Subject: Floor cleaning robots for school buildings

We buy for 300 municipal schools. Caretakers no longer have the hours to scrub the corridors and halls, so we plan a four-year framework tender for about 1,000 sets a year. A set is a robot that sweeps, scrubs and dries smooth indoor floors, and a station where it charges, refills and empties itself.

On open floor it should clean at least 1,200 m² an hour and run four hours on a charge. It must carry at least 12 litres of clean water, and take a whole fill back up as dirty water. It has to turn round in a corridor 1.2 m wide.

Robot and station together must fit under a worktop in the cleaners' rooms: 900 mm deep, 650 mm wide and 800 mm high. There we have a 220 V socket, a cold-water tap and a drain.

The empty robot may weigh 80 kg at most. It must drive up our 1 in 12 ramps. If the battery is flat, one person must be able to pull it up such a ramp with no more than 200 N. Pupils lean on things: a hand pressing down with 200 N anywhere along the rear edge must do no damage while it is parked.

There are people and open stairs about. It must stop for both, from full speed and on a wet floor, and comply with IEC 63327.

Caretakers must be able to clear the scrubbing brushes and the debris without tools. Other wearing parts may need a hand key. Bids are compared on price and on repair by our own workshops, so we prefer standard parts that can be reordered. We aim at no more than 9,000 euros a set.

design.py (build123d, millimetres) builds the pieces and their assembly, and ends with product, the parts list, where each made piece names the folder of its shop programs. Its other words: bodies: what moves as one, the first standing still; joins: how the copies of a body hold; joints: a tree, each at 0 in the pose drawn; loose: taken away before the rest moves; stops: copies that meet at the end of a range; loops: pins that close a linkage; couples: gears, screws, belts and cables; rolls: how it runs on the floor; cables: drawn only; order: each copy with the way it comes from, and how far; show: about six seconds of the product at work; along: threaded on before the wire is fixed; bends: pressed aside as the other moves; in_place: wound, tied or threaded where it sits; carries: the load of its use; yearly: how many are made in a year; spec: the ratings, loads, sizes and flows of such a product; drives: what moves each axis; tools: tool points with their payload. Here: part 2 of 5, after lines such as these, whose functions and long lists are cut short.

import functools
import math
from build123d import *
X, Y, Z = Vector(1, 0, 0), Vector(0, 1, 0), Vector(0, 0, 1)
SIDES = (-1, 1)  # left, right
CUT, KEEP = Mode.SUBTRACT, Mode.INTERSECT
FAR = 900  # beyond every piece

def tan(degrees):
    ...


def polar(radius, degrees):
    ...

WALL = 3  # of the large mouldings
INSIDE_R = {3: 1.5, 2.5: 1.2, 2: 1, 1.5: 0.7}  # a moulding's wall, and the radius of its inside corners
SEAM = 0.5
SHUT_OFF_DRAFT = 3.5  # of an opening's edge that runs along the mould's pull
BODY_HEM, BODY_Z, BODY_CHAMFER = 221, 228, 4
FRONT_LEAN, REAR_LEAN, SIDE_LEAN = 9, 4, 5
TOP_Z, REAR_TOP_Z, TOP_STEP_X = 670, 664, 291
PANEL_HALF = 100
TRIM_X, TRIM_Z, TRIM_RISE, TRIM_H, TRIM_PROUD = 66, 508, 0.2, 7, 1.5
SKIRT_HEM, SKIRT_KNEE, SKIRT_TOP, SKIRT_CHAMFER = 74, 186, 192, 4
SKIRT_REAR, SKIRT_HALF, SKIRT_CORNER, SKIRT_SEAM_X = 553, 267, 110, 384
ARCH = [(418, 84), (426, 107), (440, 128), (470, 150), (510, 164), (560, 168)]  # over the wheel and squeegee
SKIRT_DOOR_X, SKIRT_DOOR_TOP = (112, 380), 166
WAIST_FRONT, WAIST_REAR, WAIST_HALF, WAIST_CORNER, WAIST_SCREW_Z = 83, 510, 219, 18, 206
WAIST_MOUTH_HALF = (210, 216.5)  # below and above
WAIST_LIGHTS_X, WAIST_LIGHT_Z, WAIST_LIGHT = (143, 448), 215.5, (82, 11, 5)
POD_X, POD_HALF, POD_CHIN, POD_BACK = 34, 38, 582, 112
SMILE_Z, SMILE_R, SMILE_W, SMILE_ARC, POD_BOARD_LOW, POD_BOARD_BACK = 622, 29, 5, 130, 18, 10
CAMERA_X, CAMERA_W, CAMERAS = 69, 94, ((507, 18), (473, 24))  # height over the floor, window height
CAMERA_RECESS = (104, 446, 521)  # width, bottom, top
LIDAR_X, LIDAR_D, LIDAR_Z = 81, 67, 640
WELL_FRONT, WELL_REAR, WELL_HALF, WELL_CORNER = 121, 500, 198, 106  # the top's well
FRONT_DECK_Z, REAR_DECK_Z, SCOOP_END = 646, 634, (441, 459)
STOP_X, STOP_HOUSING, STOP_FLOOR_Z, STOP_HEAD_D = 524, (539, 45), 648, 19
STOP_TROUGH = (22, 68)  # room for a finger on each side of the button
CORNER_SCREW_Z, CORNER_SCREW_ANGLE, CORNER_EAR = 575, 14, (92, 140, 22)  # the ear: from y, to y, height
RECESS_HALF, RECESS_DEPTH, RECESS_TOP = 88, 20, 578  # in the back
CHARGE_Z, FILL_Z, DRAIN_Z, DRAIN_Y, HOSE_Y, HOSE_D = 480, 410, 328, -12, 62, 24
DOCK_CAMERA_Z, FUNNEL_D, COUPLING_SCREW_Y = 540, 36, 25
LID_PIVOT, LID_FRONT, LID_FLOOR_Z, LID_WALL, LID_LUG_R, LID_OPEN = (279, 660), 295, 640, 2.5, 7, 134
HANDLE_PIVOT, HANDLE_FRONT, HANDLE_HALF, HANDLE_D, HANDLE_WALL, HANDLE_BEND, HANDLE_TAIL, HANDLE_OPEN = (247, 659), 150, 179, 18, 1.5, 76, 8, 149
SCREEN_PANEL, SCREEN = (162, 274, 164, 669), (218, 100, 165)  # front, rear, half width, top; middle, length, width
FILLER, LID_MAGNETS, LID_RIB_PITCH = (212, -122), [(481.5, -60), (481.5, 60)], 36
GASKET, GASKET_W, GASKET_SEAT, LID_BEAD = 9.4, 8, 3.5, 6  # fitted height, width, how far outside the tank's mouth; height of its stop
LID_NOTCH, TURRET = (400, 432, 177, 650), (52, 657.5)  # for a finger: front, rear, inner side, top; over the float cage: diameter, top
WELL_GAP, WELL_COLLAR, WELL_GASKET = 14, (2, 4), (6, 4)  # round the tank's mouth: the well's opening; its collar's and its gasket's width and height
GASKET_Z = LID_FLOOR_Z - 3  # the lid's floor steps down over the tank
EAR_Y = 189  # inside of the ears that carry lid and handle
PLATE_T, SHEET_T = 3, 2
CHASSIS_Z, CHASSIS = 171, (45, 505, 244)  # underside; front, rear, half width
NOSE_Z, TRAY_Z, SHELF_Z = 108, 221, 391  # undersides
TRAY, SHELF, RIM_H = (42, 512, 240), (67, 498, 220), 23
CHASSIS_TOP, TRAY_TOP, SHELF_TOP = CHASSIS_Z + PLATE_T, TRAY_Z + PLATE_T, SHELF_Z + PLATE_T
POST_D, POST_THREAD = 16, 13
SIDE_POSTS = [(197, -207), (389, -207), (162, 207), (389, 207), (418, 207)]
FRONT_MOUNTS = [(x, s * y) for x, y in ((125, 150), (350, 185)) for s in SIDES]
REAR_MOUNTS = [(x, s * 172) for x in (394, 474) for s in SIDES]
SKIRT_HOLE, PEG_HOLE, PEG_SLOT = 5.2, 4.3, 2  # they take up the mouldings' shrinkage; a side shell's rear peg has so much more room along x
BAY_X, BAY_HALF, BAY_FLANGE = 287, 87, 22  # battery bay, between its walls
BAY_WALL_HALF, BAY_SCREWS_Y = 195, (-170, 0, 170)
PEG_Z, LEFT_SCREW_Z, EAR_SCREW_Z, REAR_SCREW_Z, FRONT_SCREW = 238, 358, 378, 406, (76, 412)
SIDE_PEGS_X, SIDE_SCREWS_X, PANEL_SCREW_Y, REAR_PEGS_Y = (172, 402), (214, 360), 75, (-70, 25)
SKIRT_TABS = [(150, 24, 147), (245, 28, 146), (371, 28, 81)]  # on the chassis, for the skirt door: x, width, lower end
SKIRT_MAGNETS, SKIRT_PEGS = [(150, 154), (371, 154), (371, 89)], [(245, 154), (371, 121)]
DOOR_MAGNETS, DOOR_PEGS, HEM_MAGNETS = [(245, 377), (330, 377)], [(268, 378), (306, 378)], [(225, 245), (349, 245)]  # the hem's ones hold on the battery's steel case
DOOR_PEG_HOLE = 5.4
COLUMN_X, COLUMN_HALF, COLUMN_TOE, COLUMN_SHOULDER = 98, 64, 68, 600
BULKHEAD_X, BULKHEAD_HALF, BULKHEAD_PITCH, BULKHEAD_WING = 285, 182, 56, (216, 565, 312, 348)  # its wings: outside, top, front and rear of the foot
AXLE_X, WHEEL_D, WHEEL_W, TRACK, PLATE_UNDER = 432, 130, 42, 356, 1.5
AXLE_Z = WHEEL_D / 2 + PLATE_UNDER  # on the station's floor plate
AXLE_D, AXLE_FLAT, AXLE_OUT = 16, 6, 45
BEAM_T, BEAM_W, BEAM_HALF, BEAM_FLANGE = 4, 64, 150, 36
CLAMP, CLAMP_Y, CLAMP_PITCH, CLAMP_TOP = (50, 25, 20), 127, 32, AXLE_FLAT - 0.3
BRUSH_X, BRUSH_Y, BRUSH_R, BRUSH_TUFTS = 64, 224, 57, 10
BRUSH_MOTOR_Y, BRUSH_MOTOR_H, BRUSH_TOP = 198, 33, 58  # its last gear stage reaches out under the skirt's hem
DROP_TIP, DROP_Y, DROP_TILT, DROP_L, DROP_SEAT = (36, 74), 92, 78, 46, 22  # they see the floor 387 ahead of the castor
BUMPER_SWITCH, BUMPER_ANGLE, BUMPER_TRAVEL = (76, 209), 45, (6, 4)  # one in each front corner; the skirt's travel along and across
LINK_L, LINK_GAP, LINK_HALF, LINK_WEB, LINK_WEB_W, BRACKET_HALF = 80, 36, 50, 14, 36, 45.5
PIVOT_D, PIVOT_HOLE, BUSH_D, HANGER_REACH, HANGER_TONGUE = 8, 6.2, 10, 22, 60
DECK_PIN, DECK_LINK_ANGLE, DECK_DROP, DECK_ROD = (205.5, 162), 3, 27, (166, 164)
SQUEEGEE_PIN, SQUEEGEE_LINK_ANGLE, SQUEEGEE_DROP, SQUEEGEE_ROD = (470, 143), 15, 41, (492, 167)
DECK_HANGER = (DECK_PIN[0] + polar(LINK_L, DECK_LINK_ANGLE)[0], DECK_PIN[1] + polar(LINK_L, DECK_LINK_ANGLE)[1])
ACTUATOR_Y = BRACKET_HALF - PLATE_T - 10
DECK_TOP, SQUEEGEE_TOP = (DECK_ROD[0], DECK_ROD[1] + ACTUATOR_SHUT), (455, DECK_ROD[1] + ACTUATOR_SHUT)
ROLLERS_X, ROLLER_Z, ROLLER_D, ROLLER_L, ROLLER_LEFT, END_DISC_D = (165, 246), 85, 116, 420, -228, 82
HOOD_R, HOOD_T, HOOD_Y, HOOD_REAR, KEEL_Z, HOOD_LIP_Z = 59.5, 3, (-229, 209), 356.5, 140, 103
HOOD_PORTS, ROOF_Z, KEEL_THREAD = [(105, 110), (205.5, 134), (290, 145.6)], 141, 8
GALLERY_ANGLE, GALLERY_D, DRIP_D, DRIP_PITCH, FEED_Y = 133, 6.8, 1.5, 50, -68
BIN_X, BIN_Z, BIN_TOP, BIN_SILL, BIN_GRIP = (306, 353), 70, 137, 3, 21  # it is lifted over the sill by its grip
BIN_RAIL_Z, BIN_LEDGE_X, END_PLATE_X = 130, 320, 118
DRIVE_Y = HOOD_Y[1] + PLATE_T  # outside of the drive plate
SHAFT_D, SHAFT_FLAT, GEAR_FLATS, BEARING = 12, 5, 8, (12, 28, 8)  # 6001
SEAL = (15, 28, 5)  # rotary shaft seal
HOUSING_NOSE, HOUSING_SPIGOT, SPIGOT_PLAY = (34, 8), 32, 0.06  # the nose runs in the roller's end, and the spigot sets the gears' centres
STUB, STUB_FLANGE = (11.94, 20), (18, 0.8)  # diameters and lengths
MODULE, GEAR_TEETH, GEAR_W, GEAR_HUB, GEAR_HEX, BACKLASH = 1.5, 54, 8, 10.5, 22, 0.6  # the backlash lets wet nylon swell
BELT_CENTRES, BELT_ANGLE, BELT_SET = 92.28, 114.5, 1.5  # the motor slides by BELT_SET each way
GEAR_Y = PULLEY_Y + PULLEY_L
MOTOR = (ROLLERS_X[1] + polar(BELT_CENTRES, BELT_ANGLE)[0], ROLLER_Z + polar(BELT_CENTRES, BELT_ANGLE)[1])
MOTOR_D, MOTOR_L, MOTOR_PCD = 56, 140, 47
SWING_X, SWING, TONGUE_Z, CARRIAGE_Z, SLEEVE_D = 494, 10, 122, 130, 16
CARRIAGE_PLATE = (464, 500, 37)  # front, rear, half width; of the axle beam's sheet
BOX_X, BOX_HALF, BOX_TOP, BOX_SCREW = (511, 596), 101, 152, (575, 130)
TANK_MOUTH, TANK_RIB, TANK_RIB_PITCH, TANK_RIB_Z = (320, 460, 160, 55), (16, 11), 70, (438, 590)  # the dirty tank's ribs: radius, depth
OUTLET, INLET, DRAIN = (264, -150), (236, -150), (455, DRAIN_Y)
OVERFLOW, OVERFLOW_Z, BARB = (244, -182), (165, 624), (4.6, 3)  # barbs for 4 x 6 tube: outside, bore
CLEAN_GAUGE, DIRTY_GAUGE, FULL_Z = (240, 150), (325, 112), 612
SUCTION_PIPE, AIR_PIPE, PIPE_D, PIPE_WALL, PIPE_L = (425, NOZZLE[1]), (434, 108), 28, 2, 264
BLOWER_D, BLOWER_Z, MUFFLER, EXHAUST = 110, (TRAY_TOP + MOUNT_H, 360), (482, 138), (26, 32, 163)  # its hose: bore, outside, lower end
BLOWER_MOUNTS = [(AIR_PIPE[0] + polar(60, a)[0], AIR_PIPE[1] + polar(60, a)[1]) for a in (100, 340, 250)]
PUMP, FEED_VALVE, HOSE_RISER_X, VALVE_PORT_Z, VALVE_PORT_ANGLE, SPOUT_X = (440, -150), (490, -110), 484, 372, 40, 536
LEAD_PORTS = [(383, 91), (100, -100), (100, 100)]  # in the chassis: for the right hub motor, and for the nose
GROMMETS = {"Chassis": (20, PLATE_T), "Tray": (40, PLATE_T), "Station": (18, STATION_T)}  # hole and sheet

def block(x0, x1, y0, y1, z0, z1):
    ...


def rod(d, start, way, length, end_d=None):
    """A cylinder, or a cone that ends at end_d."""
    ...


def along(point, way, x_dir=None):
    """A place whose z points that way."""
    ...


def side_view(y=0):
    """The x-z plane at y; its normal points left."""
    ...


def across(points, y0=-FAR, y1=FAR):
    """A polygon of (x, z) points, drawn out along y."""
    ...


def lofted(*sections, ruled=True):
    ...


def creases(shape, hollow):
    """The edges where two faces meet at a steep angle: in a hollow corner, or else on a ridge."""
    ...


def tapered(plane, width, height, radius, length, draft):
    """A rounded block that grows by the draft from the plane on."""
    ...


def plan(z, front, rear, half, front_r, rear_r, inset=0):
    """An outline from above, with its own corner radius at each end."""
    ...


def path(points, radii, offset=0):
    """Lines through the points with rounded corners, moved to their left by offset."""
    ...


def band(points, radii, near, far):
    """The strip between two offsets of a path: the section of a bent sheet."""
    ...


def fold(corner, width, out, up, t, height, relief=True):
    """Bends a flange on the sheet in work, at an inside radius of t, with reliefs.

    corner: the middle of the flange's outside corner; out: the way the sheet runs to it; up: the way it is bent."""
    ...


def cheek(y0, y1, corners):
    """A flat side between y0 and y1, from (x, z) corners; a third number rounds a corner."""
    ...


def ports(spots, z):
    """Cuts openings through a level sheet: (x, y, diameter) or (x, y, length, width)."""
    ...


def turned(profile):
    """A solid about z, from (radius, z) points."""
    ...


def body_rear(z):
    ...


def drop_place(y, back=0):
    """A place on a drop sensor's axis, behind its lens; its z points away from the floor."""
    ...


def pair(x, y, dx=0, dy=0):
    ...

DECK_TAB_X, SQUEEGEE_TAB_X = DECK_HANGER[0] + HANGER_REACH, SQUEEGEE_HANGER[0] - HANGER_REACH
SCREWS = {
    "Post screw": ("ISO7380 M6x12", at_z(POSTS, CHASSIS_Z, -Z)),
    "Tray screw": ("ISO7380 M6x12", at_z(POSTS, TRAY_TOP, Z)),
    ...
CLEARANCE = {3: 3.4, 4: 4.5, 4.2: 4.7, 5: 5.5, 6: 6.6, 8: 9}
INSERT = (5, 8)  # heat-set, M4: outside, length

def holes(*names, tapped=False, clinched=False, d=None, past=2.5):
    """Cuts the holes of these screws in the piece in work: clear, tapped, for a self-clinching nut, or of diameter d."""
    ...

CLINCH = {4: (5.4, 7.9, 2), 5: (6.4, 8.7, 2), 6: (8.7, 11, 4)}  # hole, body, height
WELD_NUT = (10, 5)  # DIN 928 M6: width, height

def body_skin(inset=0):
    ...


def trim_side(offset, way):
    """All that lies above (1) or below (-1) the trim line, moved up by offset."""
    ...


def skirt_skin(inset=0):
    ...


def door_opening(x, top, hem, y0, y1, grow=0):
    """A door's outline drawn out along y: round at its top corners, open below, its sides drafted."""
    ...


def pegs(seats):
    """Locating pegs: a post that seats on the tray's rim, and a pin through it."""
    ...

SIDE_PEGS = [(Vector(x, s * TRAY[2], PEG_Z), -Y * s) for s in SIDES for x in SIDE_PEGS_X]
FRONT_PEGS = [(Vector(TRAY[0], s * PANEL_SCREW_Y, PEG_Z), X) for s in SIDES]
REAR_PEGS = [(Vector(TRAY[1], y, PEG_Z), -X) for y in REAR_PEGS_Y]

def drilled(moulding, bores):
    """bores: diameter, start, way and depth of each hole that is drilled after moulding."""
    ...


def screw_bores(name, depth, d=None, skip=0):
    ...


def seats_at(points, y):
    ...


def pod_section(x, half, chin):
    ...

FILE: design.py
@functools.cache
def front_skin(inset=0):
    """The body's front with the lidar pod on it and the cameras' recess in it."""
    width, low, high = CAMERA_RECESS
    with BuildPart() as skin:
        add(body_skin(inset))
        add(lofted(pod_section(POD_X + inset, POD_HALF - 0.8 * inset, POD_CHIN + 0.6 * inset), pod_section(100, 56 - inset, 543 + 1.2 * inset)))
        add(tapered(Plane(origin=(CAMERA_X + inset, 0, (low + high) / 2), x_dir=Y, z_dir=-X), width + 2 * inset, high - low + 2 * inset, 8 + inset, 30, 5), mode=CUT)
        add(across([(0, TOP_Z - inset - 1.5), (POD_BACK, TOP_Z - inset), (FAR, TOP_Z - inset), (FAR, FAR), (0, FAR)]), mode=CUT)
    return skin.part


def lidar_notch(low, high):
    """It opens to the rear, with the draft that steel needs to shut on steel."""
    r = LIDAR_D / 2 + SEAM
    side, back = polar(r, SHUT_OFF_DRAFT)
    wide = side + (POD_BACK + 1 - LIDAR_X + back) * tan(SHUT_OFF_DRAFT)
    with BuildPart() as notch:
        with BuildSketch(Plane.XY.offset(low)):
            with BuildLine():
                ThreePointArc((LIDAR_X - back, side), (LIDAR_X - r, 0), (LIDAR_X - back, -side))
                Polyline((LIDAR_X - back, -side), (POD_BACK + 1, -wide), (POD_BACK + 1, wide), (LIDAR_X - back, side))
            make_face()
        extrude(amount=high - low, dir=Z)
    return notch.part


def smile(plane, width):
    with BuildSketch(plane) as arc:
        SlotArc(Edge.make_circle(SMILE_R, start_angle=270 - SMILE_ARC / 2, end_angle=270 + SMILE_ARC / 2), width)
    return arc.sketch


FRONT_BORES = screw_bores("Front panel screw", 2.4)


def front_panel_moulding():
    ribs = [tapered(Plane(origin=(point.X + 7, point.Y - way.Y * 1.2, point.Z), x_dir=Y, z_dir=-X), 2.2, 18, 0.5, 36, 0.5) for point, way in SCREWS["Front panel screw"][1]]
    with BuildPart() as room:
        add(front_skin(WALL))
        fillet(creases(room, False).filter_by_position(Axis.Z, CAMERA_RECESS[1] - 10, CAMERA_RECESS[2] + 10), INSIDE_R[WALL])
        add(block(0, POD_BACK + 1, -PANEL_HALF - 1, PANEL_HALF + 1, 0, FAR), mode=KEEP)
        fillet([edge for edge in creases(room, False) if edge.center().Z > POD_CHIN and edge.center().X < POD_BACK and abs(edge.center().Y) < PANEL_HALF], INSIDE_R[WALL])
        add(ribs + pegs(FRONT_PEGS), mode=CUT)  # the ribs are screwed to the column's sides
    with BuildPart() as panel:
        add(front_skin())
        fillet(creases(panel, True), INSIDE_R[WALL])
        add(room.part, mode=CUT)
        add(block(0, POD_BACK, -PANEL_HALF, PANEL_HALF, 0, FAR), mode=KEEP)
        add(lidar_notch(TOP_Z - 8, TOP_Z + 2), mode=CUT)
        for z, high in CAMERAS:
            with BuildSketch(Plane.YZ.offset(CAMERA_X - 1)):
                with Locations((0, z)):
                    SlotOverall(CAMERA_W + 1, high + 1)
            extrude(amount=WALL + 2, mode=CUT)
        extrude(smile(Plane(origin=(POD_X - 1, 0, SMILE_Z), x_dir=Y, z_dir=X), SMILE_W + 0.3), amount=WALL + 2, mode=CUT)
    return panel.part


def make_front_panel():
    return drilled(front_panel_moulding(), FRONT_BORES)


def make_pod_light():
    """An amber lens through the pod's face, on a plate that holds its light board off by two pads."""
    with BuildPart() as lens:
        extrude(smile(Plane.XY, SMILE_W), amount=WALL + 0.5, taper=1)
        add(tapered(Plane(origin=(0, -POD_BOARD_LOW, 0), z_dir=-Z), 61, 9, 4, 2, 1))
        extrude(smile(Plane.XY, SMILE_W + 3), amount=-2)
        add([rod(4, (s * 26, -POD_BOARD_LOW, -2), -Z, POD_BOARD_BACK - 2, 3.6) for s in SIDES])
    return lens.part


@functools.cache
def rear_skin(inset=0):
    """The body's back with the recess for the dock's fittings and the drain hose."""
    floor = [body_rear(z) - RECESS_DEPTH - inset for z in (200, RECESS_TOP + inset)]
    with BuildPart() as recess:
        add(tapered(Plane(origin=(480, 0, 380), x_dir=Y, z_dir=X), 2 * (RECESS_HALF + inset - 3), 2 * (RECESS_TOP + inset - 382), 15 + inset, 80, 3))
        add(across([(floor[0], 200), (FAR, 200), (FAR, FAR), (floor[1] - (FAR - RECESS_TOP - inset) * tan(REAR_LEAN), FAR)]), mode=KEEP)
    with BuildPart() as skin:
        add(body_skin(inset))
        add(recess.part, mode=CUT)
    return skin.part


def corner_ear(side, start=CORNER_EAR[0]):
    """The outline of an ear that reaches behind a side shell."""
    _, end, high = CORNER_EAR
    return block(480, FAR, side * start, side * end, CORNER_SCREW_Z - high / 2, CORNER_SCREW_Z + high / 2)


REAR_BORES = screw_bores("Corner screw", 10, INSERT[0], WALL)  # cored along the pull, and drilled out for inserts


def rear_panel_moulding():
    with BuildPart() as room:
        add(rear_skin(WALL))
        fillet(creases(room, False).filter_by_position(Axis.Z, BODY_Z, TOP_Z), INSIDE_R[WALL])
        add([rod(13.6, point - X * WALL, X, 18, 14.4) for point, _ in SCREWS["Rear panel screw"][1]] + pegs(REAR_PEGS), mode=CUT)
    with BuildPart() as panel:
        add(rear_skin())
        fillet(creases(panel, True), INSIDE_R[WALL])
        add(room.part, mode=CUT)
        add(block(400, FAR, -PANEL_HALF, PANEL_HALF, 0, FAR), mode=KEEP)
        add(trim_side(-TRIM_H / 2, 1), mode=CUT)
        for side, (point, way) in zip(SIDES, SCREWS["Corner screw"][1]):
            add((corner_ear(side) & body_skin(WALL)) - body_skin(2 * WALL))
            middle = point - way * (WALL + INSERT[1] / 2)
            add(rod(10.6, middle + X * 2.4, -X, 7, 10.2))
            add(rod(2.6, middle + X * 6, -X, 12), mode=CUT)
        add([rod(8.6, point, X, 30, 9.8) for point, _ in SCREWS["Rear panel screw"][1]], mode=CUT)
        holes("Rear panel screw")
        seats = [point for name in ("Contact plate screw", "Coupling screw", "Hose clip screw") for point, _ in SCREWS[name][1]]
        openings = [(0, DOCK_CAMERA_Z, 15), (0, CHARGE_Z, 18), (0, FILL_Z, FUNNEL_D + 3), (DRAIN_Y, DRAIN_Z - 2, 29), (HOSE_Y, BODY_HEM + 4, HOSE_D + 8), *((p.Y, p.Z, 5) for p in seats)]
        add([rod(d, (490, y, z), X, 60) for y, z, d in openings], mode=CUT)
    return panel.part


def make_rear_panel():
    return drilled(rear_panel_moulding(), REAR_BORES)


def top_well(grow=0):
    """What is sunk into the top: the well for handle, screen and lid, and the lid's two finger scoops."""
    step, floor, (foot, crest) = TOP_STEP_X + 3 - grow, REAR_DECK_Z - grow, SCOOP_END

    def basin(z, x0, x1):
        with BuildPart() as sunk:
            add(lofted(*(plan(level, WELL_FRONT, WELL_REAR, WELL_HALF, WELL_CORNER, WELL_CORNER, -grow - (level - 625) * 0.03) for level in (z, 675))))
            fillet(sunk.edges().group_by(Axis.Z)[0], INSIDE_R[WALL] + grow)
            add(block(x0, x1, -FAR, FAR, 0, FAR), mode=KEEP)
        return sunk.part
    with BuildPart() as well:
        with BuildSketch(side_view()) as steps:
            Polygon((0, FRONT_DECK_Z - grow), (step - 0.5, FRONT_DECK_Z - grow), (step, floor), (FAR, floor), (FAR, FAR), (0, FAR), align=None)
            fillet(steps.vertices().sort_by_distance((step, floor, 0))[0], 8 + grow)
            if grow:
                fillet(steps.vertices().sort_by_distance((step, FRONT_DECK_Z - grow, 0))[0], 1.2)
        extrude(amount=FAR, both=True)
        add(across([(TOP_STEP_X + 1 - grow, 625), (foot - 6 + grow, 625), (crest + 7 + grow, 675), (TOP_STEP_X - grow, 675)]), mode=KEEP)
        add([basin(FRONT_DECK_Z - grow, 0, step + 1), basin(floor, foot - 30, FAR)])
    return well.part


@functools.cache
def top_skin(inset=0):
    """With the well, a hinge groove, and the stop button's housing and trough."""
    (rear, half), (length, width) = STOP_HOUSING, STOP_TROUGH
    with BuildPart() as trough:
        add(tapered(Plane(origin=(STOP_X, 0, STOP_FLOOR_Z - inset)), length + 1.6 * inset, width + 2 * inset, 10 + 0.8 * inset, 30, 1.4))
        if not inset:
            fillet(trough.edges().group_by(Axis.Z)[0], INSIDE_R[WALL])
    with BuildPart() as skin:
        add(body_skin(inset))
        add(tapered(Plane(origin=(rear - 25, 0, REAR_TOP_Z + 2), z_dir=-Z), 50 - 2 * inset, 2 * (half - inset), 8 - inset, 80, REAR_LEAN))
        add(across([(0, TOP_Z - inset), (350, TOP_Z - inset), (351, REAR_TOP_Z - inset), (FAR, REAR_TOP_Z - inset), (FAR, FAR), (0, FAR)]), mode=CUT)
        add(top_well(inset), mode=CUT)
        if inset:
            for z in (TOP_Z, REAR_TOP_Z):
                fillet([edge for edge in creases(skin, False) if abs(edge.center().Z - z + inset) < 0.01], INSIDE_R[WALL])
        else:
            fillet([edge for edge in creases(skin, True) if edge.center().X > WELL_REAR and edge.center().Z > 600], INSIDE_R[WALL])
        add([across([(277 - inset, 672), (279 - inset, 666 - inset), (281 + inset, 666 - inset), (283 + inset, 672)]), trough.part], mode=CUT)
    return skin.part


def front_gap():
    """The top shell's gap for the front panel."""
    return Solid.extrude(Face(Wire.make_polygon([(0, s * (PANEL_HALF + SEAM + more), z) for s, more, z in ((-1, 1.6, 480), (1, 1.6, 480), (1, 0, 672), (-1, 0, 672))])), (POD_BACK + SEAM, 0, 0))


TOP_BORES = [(24, Vector(SCREEN[0] - 20, 0, FRONT_DECK_Z), -Z, WALL)]  # for the screen's lead


def round_mouth(z, high, near, far, draft=0):
    """A ring from near to far outside the tank's mouth; it narrows by the draft on each side, from z on."""
    rims = [lofted(*(plan(level, *TANK_MOUTH, TANK_MOUTH[3], -out + more) for level, more in ((z, 0), (z + high, way * draft)))) for out, way in ((far, 1), (near, -1))]
    return rims[0] - rims[1]


def top_shell_moulding():
    """The well drains through the finger scoops; a collar or dam stands round each opening in its floor."""
    front, rear, half, corner = TANK_MOUTH
    dam = [block(HANDLE_PIVOT[0] - 18, TOP_STEP_X + 1, s * (HANDLE_HALF - 13), s * (WELL_HALF + 2), FRONT_DECK_Z - 1, FRONT_DECK_Z + 3)
           - block(HANDLE_PIVOT[0] - 16, FAR, s * (HANDLE_HALF - 11), s * FAR, 0, FAR) for s in SIDES]
    d, lead_hole = TOP_BORES[0][:2]
    with BuildPart() as shell:
        add(top_skin())
        add(top_skin(WALL), mode=CUT)
        add(trim_side(TRIM_H / 2, -1), mode=CUT)
        add(across([(521, 590), (560, 590), (560, 616), (521, 608)], -60, 60), mode=CUT)  # under the stop button's housing
        add(front_gap(), mode=CUT)
        extrude(plan(REAR_DECK_Z - 5, front, rear, half, corner, corner, -WELL_GAP), amount=6, mode=CUT)
        add(round_mouth(REAR_DECK_Z, WELL_COLLAR[1], WELL_GAP, WELL_GAP + WELL_COLLAR[0], 0.1))
        add([*dam, rod(d + 6, lead_hole, Z, 5, d + 5.6) - rod(d + 2, lead_hole, Z, 5, d + 2.4)])
        scoops, collar, ring_foot = ([edge for edge in creases(shell, True) if abs(edge.center().Z - z) < 0.01 and abs(edge.center().Y) < wide]
                                     for z, wide in ((REAR_DECK_Z - WALL, FAR), (REAR_DECK_Z, WELL_HALF - 10), (FRONT_DECK_Z, d)))
        fillet(scoops + collar + ring_foot, 0.9)
        add([block(HANDLE_PIVOT[0] - 13, LID_PIVOT[0] + 11, s * (EAR_Y - 6.5), s * (EAR_Y + PLATE_T + WELD_NUT[1] + 0.5), FRONT_DECK_Z - 4, FRONT_DECK_Z + 1) for s in SIDES], mode=CUT)
        openings = [((LIDAR_X, 0, TOP_Z - 5), LIDAR_D + 1), ((*FILLER, FRONT_DECK_Z - 4), 43), ((STOP_X, 0, STOP_FLOOR_Z - 4), 16.2)]
        openings += [((STOP_X + 4, s * 26, STOP_FLOOR_Z - 4), 4) for s in SIDES]  # the trough drains outside the rear panel
        add([rod(d, point, Z, 6) for point, d in openings], mode=CUT)
        holes("Top shell screw", "Screen panel screw")
    return shell.part


def make_top_shell():
    return drilled(top_shell_moulding(), TOP_BORES)


def make_well_gasket():
    """Soft foam, drawn free: it shuts the gap between the well's floor and the dirty tank."""
    (wide, thick), z = WELL_GASKET, REAR_DECK_Z - WALL
    with BuildPart() as gasket:
        extrude(plan(z, *TANK_MOUTH, TANK_MOUTH[3], -WELL_GAP - wide), amount=-thick)
        extrude(plan(z, *TANK_MOUTH, TANK_MOUTH[3], -WELL_GAP), amount=-thick, mode=CUT)
    return gasket.part


def screen_panel_skin(inset=0):
    front, rear, half, top = SCREEN_PANEL
    rows = ((FRONT_DECK_Z - inset, 0), (top - 3 - inset / 2, 0.6), (top - inset, 3.6 - inset / 2))
    return lofted(*(plan(z, front, rear, half, HANDLE_BEND - 13, 9, inset + more) for z, more in rows))


def make_screen_panel():
    x, length, width = SCREEN
    top, seats = SCREEN_PANEL[3], SCREWS["Screen panel screw"][1]
    with BuildPart() as panel:
        add(screen_panel_skin())
        add(screen_panel_skin(2.5), mode=CUT)
        add([rod(13, point - Z * 2.5, Z, top - FRONT_DECK_Z - 1, 14) for point, _ in seats])
        add([rod(9, point, Z, 25, 10) for point, _ in seats], mode=CUT)
        fillet([edge for edge in creases(panel, True) if min((edge.center() - point).length for point, _ in seats) < 20], INSIDE_R[2.5])
        holes("Screen panel screw")
        add([block(x - length / 2 + 4, x + length / 2 - 4, -width / 2 + 4, width / 2 - 4, top - 3, top + 1), rod(50, (*FILLER, top - 3), Z, 4)], mode=CUT)
    return panel.part


def lid_plan(z, inset=0, front_r=12):
    return plan(z, LID_FRONT, WELL_REAR - 3, WELL_HALF - 3, front_r + inset, WELL_CORNER - 3, inset)


@functools.cache
def lid_pan_skin(inset=0):
    step = lofted(*(plan(z + inset, *TANK_MOUTH, TANK_MOUTH[3], inset - GASKET_SEAT - GASKET_W - more) for z, more in ((GASKET_Z, 0.5), (LID_FLOOR_Z + 1, 1))))
    rows = ((LID_FLOOR_Z + inset, 10 + inset / 2), (LID_PIVOT[1] - 2.5 + inset / 3, 0.1 + inset), (LID_PIVOT[1] + inset, inset))
    (front, rear, side, top), (d, roof) = LID_NOTCH, TURRET
    with BuildPart() as skin:
        add([lofted(*(lid_plan(*row) for row in rows)), step])
        add([tapered(Plane(origin=((front + rear) / 2, s * (side + 20), top + inset), z_dir=-Z), rear - front - 4 + 2 * inset, 39 + 2 * inset, 4 + inset, 10.5 + inset, 2) for s in SIDES], mode=CUT)
        add(rod(d + 2 * inset, (*AIR_PIPE, GASKET_Z), Z, roof + 0.96 * inset - GASKET_Z, d - 1 + 2 * inset), mode=CUT)
    return skin.part


LID_BORES = [(PIVOT_D + 0.2, Vector(LID_PIVOT[0], s * (EAR_Y - 0.5), LID_PIVOT[1]), -Y * s, 5) for s in SIDES]


def lid_pan_moulding():
    x, z = LID_PIVOT
    with BuildPart() as room:
        add(lid_pan_skin(LID_WALL))
        fillet(creases(room, False).filter_by_position(Axis.Z, GASKET_Z, z - 1), INSIDE_R[LID_WALL])
    with BuildPart() as pan:
        add(lid_pan_skin())
        fillet(creases(pan, True), INSIDE_R[LID_WALL])
        for s in SIDES:  # hinge lugs
            with BuildPart(mode=Mode.PRIVATE) as lug:
                with BuildSketch(side_view(s * (EAR_Y - 3))):
                    with Locations((x, z)):
                        Circle(LID_LUG_R)
                    Polygon((x - 2, z - LID_LUG_R + 0.5), (LID_FRONT + 4, z - 15), (LID_FRONT + 25, z - 15), (LID_FRONT + 25, z), (x, z), align=None)
                extrude(amount=2.5, both=True)
            add(lug.part)
        add(room.part, mode=CUT)
        for k in range(-4, 5):  # ribs that bear the vacuum
            add(tapered(Plane(origin=(sum(TANK_MOUTH[:2]) / 2, k * LID_RIB_PITCH, GASKET_Z + 1)), 260, 1.7, 0.5, 20, -0.8) & lid_pan_skin(1))
        add(round_mouth(GASKET_Z, -LID_BEAD, 1.3, GASKET_SEAT - 0.3, 0.25))  # it lands on the tank when the vacuum pulls
    return pan.part


def make_lid_pan():
    return drilled(lid_pan_moulding(), LID_BORES)


def lid_cover_skin(inset=0):
    z = LID_PIVOT[1]
    with BuildPart() as crown:
        add(lofted(lid_plan(z + 3.5 - inset, -2), lid_plan(z + 7.5 - inset, 22), lid_plan(TOP_Z - inset, 62), ruled=False))
        extrude(lid_plan(z + 3.5 - inset, -2), amount=-8)
        add(lofted(lid_plan(z - inset, inset), lid_plan(TOP_Z + 1, inset + 0.5)), mode=KEEP)
    return crown.part


def make_lid_cover():
    with BuildPart() as cover:
        add(lid_cover_skin())
        add(lid_cover_skin(LID_WALL), mode=CUT)
    return cover.part


def make_lid_gasket():
    """A bought lip, drawn as fitted: free, it hangs 4 lower, and takes 17 N all round. It leans outward, so that the vacuum presses it on."""
    foot, tip = GASKET_Z - 2, GASKET_Z - GASKET
    lip = [lofted(*(plan(z, *TANK_MOUTH, TANK_MOUTH[3], -GASKET_SEAT - out - more) for z, out in ((foot, 1), (tip, GASKET_W - 2)))) for more in (1.2, 0)]
    with BuildPart() as gasket:
        add([round_mouth(GASKET_Z, foot - GASKET_Z, GASKET_SEAT, GASKET_SEAT + GASKET_W), lip[0] - lip[1]])
    return gasket.part


def make_handle():
    x, z = HANDLE_PIVOT
    corners = [(x + HANDLE_TAIL, HANDLE_HALF), (HANDLE_FRONT, HANDLE_HALF), (HANDLE_FRONT, -HANDLE_HALF), (x + HANDLE_TAIL, -HANDLE_HALF)]
    with BuildPart() as handle:
        with BuildSketch(Plane(origin=(*corners[0], z), z_dir=X)):
            Circle(HANDLE_D / 2)
            Circle(HANDLE_D / 2 - HANDLE_WALL, mode=CUT)
        sweep(path=Pos(0, 0, z) * Wire(path(corners, [HANDLE_BEND] * 2)))
        holes("Handle pivot", d=PIVOT_D + 0.2)
    return handle.part


def skirt_ledge_gaps():
    """Openings in the skirt's top, inside the waist."""
    z, (back, aside) = SKIRT_TOP - WALL - 1, BUMPER_TRAVEL
    with BuildPart() as gaps:
        extrude(plan(z, 146, 499, 156, 10, 10), amount=WALL + 2)
        add([block(78, 150, -62, 62, z, z + 5), block(172, 248, 150, WAIST_HALF - SEAM, z, z + 5), block(SIDE_POSTS[3][0], SIDE_POSTS[4][0], 197, 217, z, z + 5)])
        with BuildSketch(Plane.XY.offset(z)):
            with Locations(SIDE_POSTS):
                SlotOverall(POST_D + 2 * back, POST_D + 2 * aside)  # the posts end the bumper's travel
            with Locations((OVERFLOW[0], OVERFLOW[1] + 10), (MUFFLER[0], MUFFLER[1] - 10)):
                RectangleRounded(EXHAUST[1] + 2 * back, EXHAUST[1] + 2 * aside + 20, 18)
        extrude(amount=5)
    return gaps.part


def wheel_arch():
    with BuildPart() as arch:
        with BuildSketch(side_view()):
            with BuildLine():
                Spline((406, SKIRT_HEM), (414, 76.5), *ARCH)
                Polyline(ARCH[-1], (ARCH[-1][0], 0), (406, 0), (406, SKIRT_HEM))
            make_face()
        extrude(amount=FAR, both=True)
    return arch.part


def skirt_half_space(way):
    """All ahead of (-1) or behind (1) the skirt's seam, which opens a little toward the hem."""
    x = SKIRT_SEAM_X + way * SEAM / 2
    return across([(x + way * 1.2, SKIRT_HEM - 10), (x, SKIRT_TOP + 5), (x + way * FAR, SKIRT_TOP + 5), (x + way * FAR, SKIRT_HEM - 10)])


def skirt_room():
    with BuildPart() as room:
        add(skirt_skin(WALL))
        fillet(room.edges().group_by(Axis.Z)[-1], INSIDE_R[WALL])
    return room.part


def make_front_skirt():
    """The bumper, behind lidars and cameras the last guard: 3 mm from ahead or aside, about 50 N on the soft mounts, trip a corner switch. The door's pegs slip in their slots."""
    with BuildPart() as skirt:
        add(skirt_skin())
        add(skirt_room(), mode=CUT)
        add(skirt_half_space(-1), mode=KEEP)
        add(door_opening(SKIRT_DOOR_X, SKIRT_DOOR_TOP, SKIRT_HEM, -230, -280, SEAM), mode=CUT)
        add(block(SKIRT_DOOR_X[1] - 8, 400, -230, -280, 0, SKIRT_DOOR_TOP + SEAM), mode=CUT)
        add(skirt_ledge_gaps(), mode=CUT)
        holes("Front skirt screw", d=SKIRT_HOLE)
    return skirt.part


def make_rear_skirt():
    with BuildPart() as skirt:
        add(skirt_skin())
        add(skirt_room(), mode=CUT)
        add(skirt_half_space(1), mode=KEEP)
        add(wheel_arch(), mode=CUT)
        add(skirt_ledge_gaps(), mode=CUT)
        holes("Rear skirt screw", d=SKIRT_HOLE)
    return skirt.part


def waist_skin(inset=0):
    rows = ((SKIRT_TOP + SEAM - inset, -inset / 29), (BODY_HEM + inset, 1 + inset / 29))
    return lofted(*(plan(z, WAIST_FRONT - 2, WAIST_REAR, WAIST_HALF, WAIST_CORNER, WAIST_CORNER, inset + more) for z, more in rows))


def waist_mouth():
    """The waist is open in front, for the 2D lidar's view. Its two ends lean back, and are cut square to the wall."""
    def outline(z, x, y):
        half = [(0, y + 10), (x - 10, y + 10), (x + 5, y - 5)]
        return Face(Wire.make_polygon([(a, s * b, z) for s in SIDES for a, b in half[::s]]))
    return lofted(*(outline(z, WAIST_FRONT + back, y) for z, back, y in zip((SKIRT_TOP - 2, BODY_HEM + 2), (0, 8), WAIST_MOUTH_HALF)))


WAIST_BORES = [*screw_bores("Waist screw", WALL), (HOSE_D + 1, Vector(WAIST_REAR, HOSE_Y, 207), -X, WALL + 1),
               *((5, Vector(x, s * (WAIST_HALF - 0.5), WAIST_LIGHT_Z), -Y * s, WALL + 0.5) for x in WAIST_LIGHTS_X for s in SIDES)]  # for screws, drain hose and the lights' leads


def waist_moulding():
    with BuildPart() as waist:
        add(waist_skin())
        add(waist_skin(WALL), mode=CUT)
        add(waist_mouth(), mode=CUT)
    return waist.part


def make_waist():
    return drilled(waist_moulding(), WAIST_BORES)


def waist_light_skin(inset=0):
    length, high, deep = WAIST_LIGHT
    return tapered(Plane(origin=(0, 0, deep - inset), z_dir=-Z), length - 1 - 2 * inset, high - 0.5 - 2 * inset, 4 - inset, deep, 3)


@functools.cache
def make_waist_light():
    with BuildPart() as diffuser:
        add(waist_light_skin())
        add(waist_light_skin(1.5), mode=CUT)
        fillet(creases(diffuser, True), INSIDE_R[1.5])
    return diffuser.part


# ================================================================ Frame

def make_chassis():
    front, rear, half = CHASSIS
    with BuildPart() as chassis:
        extrude(plan(CHASSIS_Z, front, rear, half, 95, 60), amount=PLATE_T)
        ports([((150 + DECK_TAB_X) / 2, 0, DECK_TAB_X - 150, 120), (212, 150, 76, 250)], CHASSIS_Z)  # for the deck's links and motor
        ports([(SQUEEGEE_TAB_X + 100, -15, 200, 162)], CHASSIS_Z)  # for the squeegee's links and hose
        ports([*((x, y, GROMMETS["Chassis"][0]) for x, y in LEAD_PORTS), (160, -110, 22)], CHASSIS_Z)  # for leads and the feed hose
        ports([(*OVERFLOW, PIPE_D + 4), (*MUFFLER, EXHAUST[1] + 4)], CHASSIS_Z)
        fold((DECK_TAB_X, 0, CHASSIS_Z), 90, -X, Z, PLATE_T, 24)
        fold((SQUEEGEE_TAB_X, 0, CHASSIS_TOP), 110, X, -Z, PLATE_T, 44)
        for x, width, z in SKIRT_TABS:
            fold((x, -half, CHASSIS_TOP), width, -Y, -Z, PLATE_T, CHASSIS_TOP - z)
        with BuildSketch(side_view(-half)):
            with Locations(SKIRT_PEGS):
                SlotCenterToCenter(2 * BUMPER_TRAVEL[0], DOOR_PEG_HOLE)
        extrude(amount=-PLATE_T, mode=CUT)
        holes("Bumper switch screw", tapped=True)
        holes("Post screw", "Nose post screw", "Beam screw", "Scanner screw")
        holes("Deck hanger screw", "Squeegee hanger screw", clinched=True)
        ports([(x, y, 4) for x, y in FRONT_MOUNTS + REAR_MOUNTS], CHASSIS_Z)  # M4, for the rubber mounts
    return chassis.part


def post(length, cross_hole=None):
    """M6 at both ends."""
    r, deep = POST_D / 2, POST_THREAD
    with BuildPart() as bar:
        add(turned([(3, 0), (r - 0.5, 0), (r, 0.5), (r, length - 0.5), (r - 0.5, length), (3, length), (3, length - deep), (2.5, length - deep), (2.5, deep), (3, deep)]))
        if cross_hole:
            add(rod(4, (0, 0, cross_hole), X, r), mode=CUT)  # M4, for the waist
    return bar.part


@functools.cache
def make_post():
    return post(TRAY_Z - CHASSIS_TOP, WAIST_SCREW_Z - CHASSIS_TOP)


@functools.cache
def make_nose_post():
    return post(CHASSIS_Z - NOSE_Z - PLATE_T)

def make_nose_plate():
    x, y = BRUSH_X, BRUSH_MOTOR_Y
    with BuildPart() as plate:
        with BuildSketch(Plane.XY.offset(NOSE_Z)) as outline:
            Polygon((20, 95), (20, -95), (24, -110), (60, -156), (92, -156), (92, 160), (x + 19, y + 19), (x - 19, y + 19), (x - 19, 177), (24, 110), align=None)
            fillet(outline.vertices().group_by(Axis.Y)[-1], 18)
            fillet(outline.vertices().group_by(Axis.Y)[0], 8)
        extrude(amount=PLATE_T)
        ports([(92, s * DROP_Y, 28, 12) for s in SIDES], NOSE_Z)  # for the drop sensors' leads
        holes("Nose plate screw", "Brush motor screw", "Sensor bracket screw")
        holes("Castor screw", clinched=True)
    return plate.part


@functools.cache
def make_sensor_bracket():
    """It hangs under the nose plate, and aims a drop sensor ahead."""
    seat = Plane(drop_place(0, DROP_SEAT))
    knee, end = seat.origin + seat.y_dir * (NOSE_Z - PLATE_T - seat.origin.Z) / seat.y_dir.Z, seat.origin - seat.y_dir * 13
    with BuildPart() as bracket:
        extrude(Plane.XZ * band([(DROP_TIP[0] - 10, knee.Z), (knee.X, knee.Z), (end.X, end.Z)], [PLATE_T], 0, PLATE_T), amount=14, both=True)
        add(rod(16.5, seat.origin, seat.z_dir, PLATE_T), mode=CUT)
        add([rod(4, (x, y, NOSE_Z), -Z, PLATE_T) for x, y in pair(DROP_TIP[0] - 4, 0, 0, 8)], mode=CUT)  # M4
    return bracket.part


def make_axle_beam():
    z, top, tip = AXLE_Z + AXLE_FLAT, CHASSIS_Z - BEAM_T, BEAM_HALF + BEAM_FLANGE
    hat = [(-tip, top), (-BEAM_HALF, top), (-BEAM_HALF, z), (BEAM_HALF, z), (BEAM_HALF, top), (tip, top)]
    with BuildPart() as beam:
        extrude(Plane.YZ.offset(AXLE_X) * band(hat, [BEAM_T, 2 * BEAM_T, 2 * BEAM_T, BEAM_T], 0, BEAM_T), amount=BEAM_W / 2, both=True)
        holes("Axle screw")
        holes("Beam screw", clinched=True)
    return beam.part


@functools.cache
def make_axle_block():
    """It draws the axle's flat against the beam; the axle lies along y."""
    length, width, high = CLAMP
    top = CLAMP_TOP
    with BuildPart() as clamp:
        add(block(-length / 2, length / 2, -width / 2, width / 2, top - high, top))
        with BuildSketch(Plane.XZ):
            Circle(AXLE_D / 2)
            Rectangle(AXLE_D, AXLE_D, align=(Align.CENTER, Align.MIN))
        extrude(amount=width, both=True, mode=CUT)
        add([rod(8, (x, y, top), -Z, high) for x, y in pair(0, 0, CLAMP_PITCH / 2)], mode=CUT)  # M8
    return clamp.part


def actuator_at(top, rod_end, z):
    """Where an actuator passes that height."""
    return top[0] + (rod_end[0] - top[0]) * (top[1] - z) / (top[1] - rod_end[1])


def make_tray():
    front, rear, half = TRAY
    with BuildPart() as tray:
        extrude(plan(TRAY_Z, front, rear, half, 110, 90), amount=PLATE_T)
        for point, way in SIDE_PEGS + FRONT_PEGS + REAR_PEGS:
            fold((point.X, point.Y, TRAY_Z), 30, -way, Z, PLATE_T, RIM_H + 1)
            with BuildSketch(Plane(origin=point, x_dir=Z.cross(way), z_dir=way)):
                SlotCenterToCenter(PEG_SLOT, PEG_HOLE) if point.X == SIDE_PEGS_X[1] else Circle(PEG_HOLE / 2)
            extrude(amount=PLATE_T, mode=CUT)
        ports([(DECK_TOP[0] + 2, ACTUATOR_Y, 34, 26), (actuator_at(SQUEEGEE_TOP, SQUEEGEE_ROD, TRAY_Z) - 3, ACTUATOR_Y, 34, 24)], TRAY_Z)
        ports([(*SUCTION_PIPE, GROMMETS["Tray"][0]), (HOSE_RISER_X, HOSE_Y, HOSE_D + 4), (*FEED_VALVE, 12), (*OVERFLOW, PIPE_D + 4), (*MUFFLER, EXHAUST[1] + 4)], TRAY_Z)  # for hoses
        add(block(DECK_TAB_X - PLATE_T - 0.3, DECK_TAB_X + 0.3, -HANGER_TONGUE / 2 - 1, HANGER_TONGUE / 2 + 1, TRAY_Z, TRAY_TOP), mode=CUT)  # for the deck hanger's tongue
        ports([(162, -110, 20, 50), (162, 110, 20, 80), (126, 36, 22, 30), (410, -16, 18, 50)], TRAY_Z)  # for leads
        holes("Tray screw")
        holes("Wall screw", "Unit screw", "Battery knob", clinched=True)
        ports([(x, y, 4) for x, y in BLOWER_MOUNTS], TRAY_Z)  # M4
    return tray.part


@functools.cache
def make_battery_wall():
    """The front wall; the rear one is the same, turned round."""
    x = BAY_X - BAY_HALF
    zed = [(x + BAY_FLANGE, SHELF_Z - SHEET_T), (x, SHELF_Z - SHEET_T), (x, TRAY_TOP), (x - BAY_FLANGE - SHEET_T, TRAY_TOP)]
    with BuildPart() as wall:
        extrude(Plane.XZ * band(zed, [SHEET_T, 2 * SHEET_T], -SHEET_T, 0), amount=BAY_WALL_HALF, both=True)
        with BuildSketch(Plane.YZ.offset(x - 3)):
            with Locations([(s * 152, z) for s in SIDES for z in (252, 340)]):
                RectangleRounded(44, 34, 8)  # for leads and hoses
        extrude(amount=4, mode=CUT)
        ports([(x - BAY_FLANGE - 4, s * ACTUATOR_Y, 20, 26) for s in SIDES], TRAY_TOP)
        holes("Wall screw")
        holes("Shelf screw", clinched=True)
        holes("Board screw", d=4.2, past=5)  # for self-clinching standoffs
    return wall.part


def make_shelf():
    front, rear, half = SHELF
    with BuildPart() as shelf:
        extrude(plan(SHELF_Z, front, rear, half, 105, 90), amount=PLATE_T)
        for s, z in zip(SIDES, (LEFT_SCREW_Z, EAR_SCREW_Z)):  # rims that stiffen it, and carry the side shells and the battery door
            fold((BAY_X, s * half, SHELF_TOP), 2 * BAY_HALF, Y * s, -Z, PLATE_T, SHELF_TOP - z + 9)
            fold((rear, s * PANEL_SCREW_Y, SHELF_Z), 26, X, Z, PLATE_T, RIM_H)
        add([rod(DOOR_PEG_HOLE, seat, -Y, PLATE_T) for seat in seats_at(DOOR_PEGS, half)], mode=CUT)
        ports([*((*spot, PIPE_D + 4) for spot in (SUCTION_PIPE, AIR_PIPE, OVERFLOW)), (*DRAIN, 26), *((*spot, 20) for spot in (OUTLET, INLET, CLEAN_GAUGE, DIRTY_GAUGE))], SHELF_Z)
        ports([(92, -69, 18, 30), (92, 69, 18, 30), (rear, -32, 24, 50)], SHELF_Z)  # for leads and the fill hose
        holes("Side shell screw", "Shelf screw", "Actuator bracket screw", "Drain valve screw", "Tank screw")
        holes("Column screw", "Bulkhead screw", "Rear panel screw", "Door ear screw", clinched=True)
    return shelf.part


def make_column():
    """A channel that carries the cameras and the 3D lidar; its sides stand on the shelf."""
    back, gap, low, top = COLUMN_X + SHEET_T, 2 * SHEET_T, SHELF_TOP + 4 * SHEET_T, COLUMN_SHOULDER
    side = [(back - 6, low), (back - 6, top), (back - 13, top), (COLUMN_TOE, SHELF_TOP + 30), (COLUMN_TOE, SHELF_TOP), (back - 8, SHELF_TOP), (back - 8, low)]
    with BuildPart() as column:
        with BuildSketch(Plane.YZ.offset(COLUMN_X)):
            half = [(48, SHELF_TOP + gap), (48, low), (COLUMN_HALF - gap, low), (COLUMN_HALF - gap, top), (32, top + 25), (32, LIDAR_Z - gap)]
            Polygon(*half, *((-y, z) for y, z in half[::-1]), align=None)
        extrude(amount=SHEET_T)
        fold((back, 0, SHELF_TOP), 96, -Z, -X, SHEET_T, back - COLUMN_TOE - 2, relief=False)
        fold((back, 0, LIDAR_Z), 64, Z, -X, SHEET_T, 42, relief=False)
        for s in SIDES:
            fold((back, s * COLUMN_HALF, (low + top) / 2), top - low, Y * s, -X, SHEET_T, 7, relief=False)
            add(cheek(s * (COLUMN_HALF - SHEET_T), s * COLUMN_HALF, side))
        holes("Column screw", "Camera screw", "Lidar screw")
        holes("Front panel screw", clinched=True)
    return column.part


def make_bulkhead():
    """It stands between the tanks, and carries top shell, lid and handle. Two wings with screwed feet take the handle's pull."""
    x, top, ear = BULKHEAD_X + PLATE_T / 2, FRONT_DECK_Z - WALL, EAR_Y + PLATE_T
    front, rear, crown = HANDLE_PIVOT[0] - 11, LID_PIVOT[0] + 10, LID_PIVOT[1] + 9
    (wing, shoulder, heel, toe), gap, low = BULKHEAD_WING, 2 * PLATE_T, SHELF_TOP + 10
    with BuildPart() as bulkhead:
        with BuildSketch(Plane.YZ.offset(x)):
            half = [(BULKHEAD_HALF, SHELF_TOP + gap), (BULKHEAD_HALF, low), (wing - gap, low), (wing - gap, shoulder), (BULKHEAD_HALF, top - 15), (BULKHEAD_HALF, top)]
            Polygon(*half, *((-y, z) for y, z in half[::-1]), align=None)
        extrude(amount=-PLATE_T)
        fold((x - PLATE_T, 0, SHELF_TOP), 2 * BULKHEAD_HALF, -Z, X, PLATE_T, 25, relief=False)
        fold((x, 0, top), 2 * BULKHEAD_HALF, Z, -X, PLATE_T, x - front)
        for s in SIDES:
            fold((x - PLATE_T, s * wing, (low + shoulder) / 2), shoulder - low, Y * s, X, PLATE_T, 9, relief=False)
            add(cheek(s * (wing - PLATE_T), s * wing, [(x + 5, low), (x + 5, shoulder), (x + 13, shoulder), (toe, low + 20), (toe, SHELF_TOP + gap), (heel, SHELF_TOP + gap), (heel, low)]))
            fold(((heel + toe) / 2, s * wing, SHELF_TOP), toe - heel, -Z, -Y * s, PLATE_T, 24, relief=False)
            add(block(front, front + 36, s * (BULKHEAD_HALF - 1), s * (ear - 2 * PLATE_T), top - PLATE_T, top))
            add(Plane.YZ.offset(front) * Solid.extrude(band([(s * (ear - 7), top - PLATE_T), (s * ear, top - PLATE_T), (s * ear, top + 8)], [2 * PLATE_T], 0, s * PLATE_T), (0, 0, 36)))
            add(cheek(s * EAR_Y, s * ear, [(front, top + 6), (rear, top + 6, 6), (rear, crown, 9), (front, crown, 9)]))
        with BuildSketch(Plane.YZ.offset(x)):
            with Locations((0, (SHELF_TOP + shoulder) / 2 + 5)), GridLocations(118, 0, 3, 1):
                RectangleRounded(92, 130, 20)
        extrude(amount=-PLATE_T, mode=CUT)
        holes("Bulkhead screw")
        holes("Top shell screw", "Screen panel screw", clinched=True)
        holes("Handle pivot", "Lid pivot", d=PIVOT_HOLE)
    return bulkhead.part


# ================================================================ Lifts

@functools.cache
def make_link():
    """Its pins lie along y, at x = 0 and x = LINK_L."""
    with BuildPart() as link:
        add(block((LINK_L - LINK_WEB_W) / 2, (LINK_L + LINK_WEB_W) / 2, -LINK_HALF, LINK_HALF, LINK_WEB, LINK_WEB + PLATE_T))
        for s in SIDES:
            fold((LINK_L / 2, s * LINK_HALF, LINK_WEB + PLATE_T), LINK_WEB_W, Y * s, -Z, PLATE_T, 12)
            with BuildSketch(side_view(s * (LINK_HALF - PLATE_T / 2))):
                with Locations((LINK_L / 2, 0)):
                    SlotCenterToCenter(LINK_L, 19)
            extrude(amount=PLATE_T / 2, both=True)
        add([rod(BUSH_D, (x, -FAR, 0), Y, 2 * FAR) for x in (0, LINK_L)], mode=CUT)
    return link.part


@functools.cache
def make_hanger():
    """Its lower pin lies on the y axis. The deck's one is screwed to the chassis, and its tongue stands in a slot of the tray."""
    with BuildPart() as hanger:
        add(block(HANGER_REACH - PLATE_T, HANGER_REACH, -BRACKET_HALF, BRACKET_HALF, -10, LINK_GAP + 10))
        add(block(HANGER_REACH - PLATE_T, HANGER_REACH, -HANGER_TONGUE / 2, HANGER_TONGUE / 2, 0, round(TRAY_TOP - 0.2 - DECK_HANGER[1], 1)))
        for s in SIDES:
            fold((HANGER_REACH, s * BRACKET_HALF, LINK_GAP / 2), LINK_GAP + 20, Y * s, -X, PLATE_T, 12)
            add(cheek(s * (BRACKET_HALF - PLATE_T), s * BRACKET_HALF, [(12, -10), (12, LINK_GAP + 10), (-10, LINK_GAP + 10, 9), (-10, -10, 9)]))
            add(rod(CLEARANCE[5], (0, s * 22, LINK_GAP / 2), X, HANGER_REACH), mode=CUT)
        add([rod(PIVOT_HOLE, (0, -FAR, z), Y, 2 * FAR) for z in (0, LINK_GAP)], mode=CUT)
    return hanger.part


def make_deck_tower():
    (x, z), (rod_x, rod_z), half = DECK_PIN, DECK_ROD, 11
    top = [(x + half, KEEL_Z + 7), (x + half, z + LINK_GAP + 10, 10), (x - half, z + LINK_GAP + 10, 10)]
    arm = [(x - half, rod_z + 10), (rod_x - 10, rod_z + 10, 9), (rod_x - 10, rod_z - 10, 9), (x - half, rod_z - 10)]
    with BuildPart() as tower:
        add(block(x - half, x + half, -BRACKET_HALF, BRACKET_HALF, KEEL_Z, KEEL_Z + PLATE_T))
        for s in SIDES:
            fold((x, s * BRACKET_HALF, KEEL_Z), 2 * half, Y * s, Z, PLATE_T, 9)
            add(cheek(s * (BRACKET_HALF - PLATE_T), s * BRACKET_HALF, top + arm * (s > 0) + [(x - half, KEEL_Z + 7)]))
        holes("Tower screw")
        holes("Tower pivot", "Deck rod pivot", d=PIVOT_HOLE)
    return tower.part


def make_carriage():
    """Its rear corners stop the squeegee's swing."""
    x, z = SQUEEGEE_PIN
    front, low = x - 12, CARRIAGE_Z + 7
    rear = SWING_X + (BOX_X[0] - SWING_X - polar(BRACKET_HALF, SWING)[1]) / polar(1, SWING)[0]
    side = [(front, low), (rear, low), (rear, BOX_TOP + 1.5), (BOX_X[0], BOX_TOP + 1.5), (BOX_X[0], SQUEEGEE_ROD[1] + 10, 3), (x + 11, SQUEEGEE_ROD[1] + 10), (x + 11, z + LINK_GAP + 10, 10), (front, z + LINK_GAP + 10, 10)]
    with BuildPart() as carriage:
        add(block(front, rear, -BRACKET_HALF, BRACKET_HALF, CARRIAGE_Z, CARRIAGE_Z + PLATE_T))
        add(rod(SLEEVE_D + 12, (SWING_X, 0, CARRIAGE_Z), Z, PLATE_T))
        for s in SIDES:
            fold(((front + rear) / 2, s * BRACKET_HALF, CARRIAGE_Z), rear - front, Y * s, Z, PLATE_T, 9)
            add(cheek(s * (BRACKET_HALF - PLATE_T), s * BRACKET_HALF, side))
        ports([(SWING_X, 0, SLEEVE_D + 0.2)], CARRIAGE_Z)
        add(rod(9, (SQUEEGEE_ROD[0], 0, SQUEEGEE_ROD[1]), -Y, FAR), mode=CUT)  # for the key
        holes("Carriage pivot", "Squeegee rod pivot", d=PIVOT_HOLE)
    return carriage.part


def make_carriage_plate():
    """Welded under the carriage, it stiffens the sheet round the swing pivot."""
    front, rear, half = CARRIAGE_PLATE
    with BuildPart() as plate:
        add(block(front, rear, -half, half, CARRIAGE_Z - BEAM_T, CARRIAGE_Z))
        add(rod(SLEEVE_D + 12, (SWING_X, 0, CARRIAGE_Z - BEAM_T), Z, BEAM_T))
        ports([(SWING_X, 0, SLEEVE_D + 0.2)], CARRIAGE_Z - BEAM_T)
    return plate.part


@functools.cache
def make_actuator_bracket():
    """The actuator's pin lies on the y axis."""
    top = SHELF_Z - DECK_TOP[1]
    with BuildPart() as bracket:
        add(block(-16, 16, BRACKET_HALF - PLATE_T, BRACKET_HALF + 24, top - PLATE_T, top))
        fold((0, BRACKET_HALF - PLATE_T, top), 32, -Y, -Z, PLATE_T, 9)
        add(cheek(BRACKET_HALF - PLATE_T, BRACKET_HALF, [(16, top - 7), (-16, top - 7), (-16, -9, 12), (16, -9, 12)]))
        add([rod(PIVOT_HOLE, (0, 0, 0), Y, 60), *(rod(CLINCH[5][0], (x, y, top), -Z, PLATE_T) for x, y in pair(0, BRACKET_HALF + 15, 9))], mode=CUT)
    return bracket.part


# ================================================================ Roller deck

GALLERY_R = HOOD_R + HOOD_T + GALLERY_D / 2 + 0.6
GALLERY_WAY = Vector(polar(1, GALLERY_ANGLE)[0], 0, polar(1, GALLERY_ANGLE)[1])
GALLERY = Vector(ROLLERS_X[0], 0, ROLLER_Z) + GALLERY_WAY * GALLERY_R
DRIPS_Y = [ROLLER_LEFT + ROLLER_L / 2 + (k - 3.5) * DRIP_PITCH for k in range(8)]


def on_roller(x, y, turn=0, z=ROLLER_Z):
    """A place on a roller's axis; its z points to the right."""
    return along((x, y, z), Y, X) * Rot(0, 0, turn)


@functools.cache
def hood_section():
    """Two arches over the rollers, a roof, a rail and a ledge for the bin, two screw ports and the water gallery."""
    centres, rear = [(x, ROLLER_Z) for x in ROLLERS_X], HOOD_REAR - HOOD_T
    with BuildSketch() as section:
        with Locations(centres):
            Circle(HOOD_R + HOOD_T)
        Polygon((ROLLERS_X[0], ROLLER_Z), (ROLLERS_X[1], ROLLER_Z), (ROLLERS_X[1], KEEL_Z), (ROLLERS_X[0], KEEL_Z), align=None)
        Polygon((ROLLERS_X[1], BIN_Z - 3), (HOOD_REAR, BIN_Z - 3), (HOOD_REAR, ROOF_Z + HOOD_T), (ROLLERS_X[1], ROOF_Z + HOOD_T), align=None)
        with Locations(centres):
            Circle(HOOD_R, mode=CUT)
        Polygon((0, 0), (BIN_LEDGE_X, 0), (BIN_LEDGE_X, BIN_Z), (rear, BIN_Z), (rear, ROOF_Z), (rear - 3, ROOF_Z), (rear - 3, BIN_RAIL_Z), (rear - 6, BIN_RAIL_Z), (rear - 6, ROOF_Z),
                (ROLLERS_X[1], ROOF_Z), (ROLLERS_X[1], ROLLER_Z), (ROLLERS_X[0], ROLLER_Z), (ROLLERS_X[0], HOOD_LIP_Z), (0, HOOD_LIP_Z), align=None, mode=CUT)
        with Locations(HOOD_PORTS[::2]):
            Circle(4.9)
        with Locations((GALLERY.X, GALLERY.Z)):
            Circle(GALLERY_D / 2 + 3)
            Circle(GALLERY_D / 2, mode=CUT)
        with Locations(HOOD_PORTS[::2]):
            Circle(2.1, mode=CUT)
    return section.sketch.face()


def tapped_hole(thread_depth, depth):
    """M5, down from z = 0; depth is that of the drill's point."""
    return turned([(0, 0), (2.5, 0), (2.5, -thread_depth), (2.1, -thread_depth), (2.1, 1.3 - depth), (0, -depth)])


def make_hood():
    left, right = HOOD_Y
    with BuildPart() as hood:
        extrude(side_view(right) * hood_section(), amount=right - left, dir=-Y)
        add([along((x, left, z), -Y) * tapped_hole(12, 16) for x, z in HOOD_PORTS[1:]], mode=CUT)
        add([along((x, right, z), Y) * tapped_hole(12, 16) for x, z in HOOD_PORTS], mode=CUT)
        add([rod(8, GALLERY + Y * y, Y * way, 10) for y, way in ((left, 1), (right, -1))], mode=CUT)  # M8, for the gallery's plugs
        add([rod(DRIP_D, GALLERY + Y * y, -GALLERY_WAY, 9) for y in DRIPS_Y], mode=CUT)
        add(rod(5, GALLERY + Y * FEED_Y, GALLERY_WAY, 9), mode=CUT)  # M5, for the feed elbow
        add([Pos(point - way * PLATE_T) * tapped_hole(KEEL_THREAD, 16) for point, way in SCREWS["Tower screw"][1]], mode=CUT)
    return hood.part


def deck_plate_outline(*corners):
    """From the hem's rear end, round the top, to its front end."""
    with BuildSketch() as outline:
        Polygon((327, 66), *(c[:2] for c in corners), align=None)
        for corner in (c for c in corners if len(c) > 2):
            fillet(outline.vertices().sort_by_distance((*corner[:2], 0))[0], corner[2])
        with Locations([(x, ROLLER_Z) for x in ROLLERS_X]):
            Circle(END_DISC_D / 2)
    return outline.sketch


def make_drive_plate():
    with BuildPart() as plate:
        with BuildSketch(side_view(DRIVE_Y)):
            add(deck_plate_outline((327, 74), (HOOD_REAR, 74), (HOOD_REAR, 144, 6), (297, 152, 6), (130, 149, 6), (108, 137, 6), (98, 110, 6), (104, 66)))
            with Locations((MOTOR[0], MOTOR[1] - 20)):
                SlotCenterToCenter(40, MOTOR_D + 4, rotation=90)
            with Locations([(x, ROLLER_Z) for x in ROLLERS_X]):
                Circle(HOUSING_SPIGOT / 2, mode=CUT)
            for spot, width in ((MOTOR, 18.4), *(((point.X, point.Z), CLEARANCE[4]) for point, _ in SCREWS["Roller motor screw"][1])):
                with Locations(spot):
                    SlotCenterToCenter(2 * BELT_SET, width, rotation=BELT_ANGLE, mode=CUT)  # to tension the belt
        extrude(amount=PLATE_T)
        holes("Drive plate screw", "Housing screw")
        holes("Gear cover screw", tapped=True)
    return plate.part


def make_end_plate():
    """It comes straight out through the skirt door, to free the rollers. The bin passes over its sill, and under a finger that stops the bin's tall back."""
    sill, window, roof = BIN_Z + BIN_SILL, BIN_X[0] - 1.5, ROOF_Z + HOOD_T
    gate = [(327, sill), (window, sill), (window, 124), (316, 124), (316, roof, 3)]
    outline = deck_plate_outline(*gate, (297, 153, 6), (283, 153, 6), (272, roof), (END_PLATE_X, roof, 6), (END_PLATE_X, 66))
    with BuildPart() as plate:
        extrude(side_view(HOOD_Y[0]) * outline, amount=PLATE_T, dir=-Y)
        holes("End plate knob", "Stub screw")
    return plate.part


@functools.cache
def make_roller_stub():
    (r, long), (rim, thick) = ((d / 2, length) for d, length in (STUB, STUB_FLANGE))
    with BuildPart() as stub:  # M5
        add(turned([(2.5, 0), (rim, 0), (rim, thick), (r, thick), (r, long - 1), (r - 1, long), (2.1, long), (2.1, long / 2), (2.5, long / 2)]))
    return stub.part


SHAFT_Y = HOOD_Y[1] - 2 * BEARING[2]  # its shoulder
SHAFT_END, GEAR_SEAT_Z, HEX_Z, COLLAR_D, SPACER_D = GEAR_Y + GEAR_W - 0.3 - SHAFT_Y, GEAR_Y - 0.3 - SHAFT_Y, (-32, -6.5), SEAL[0], 17
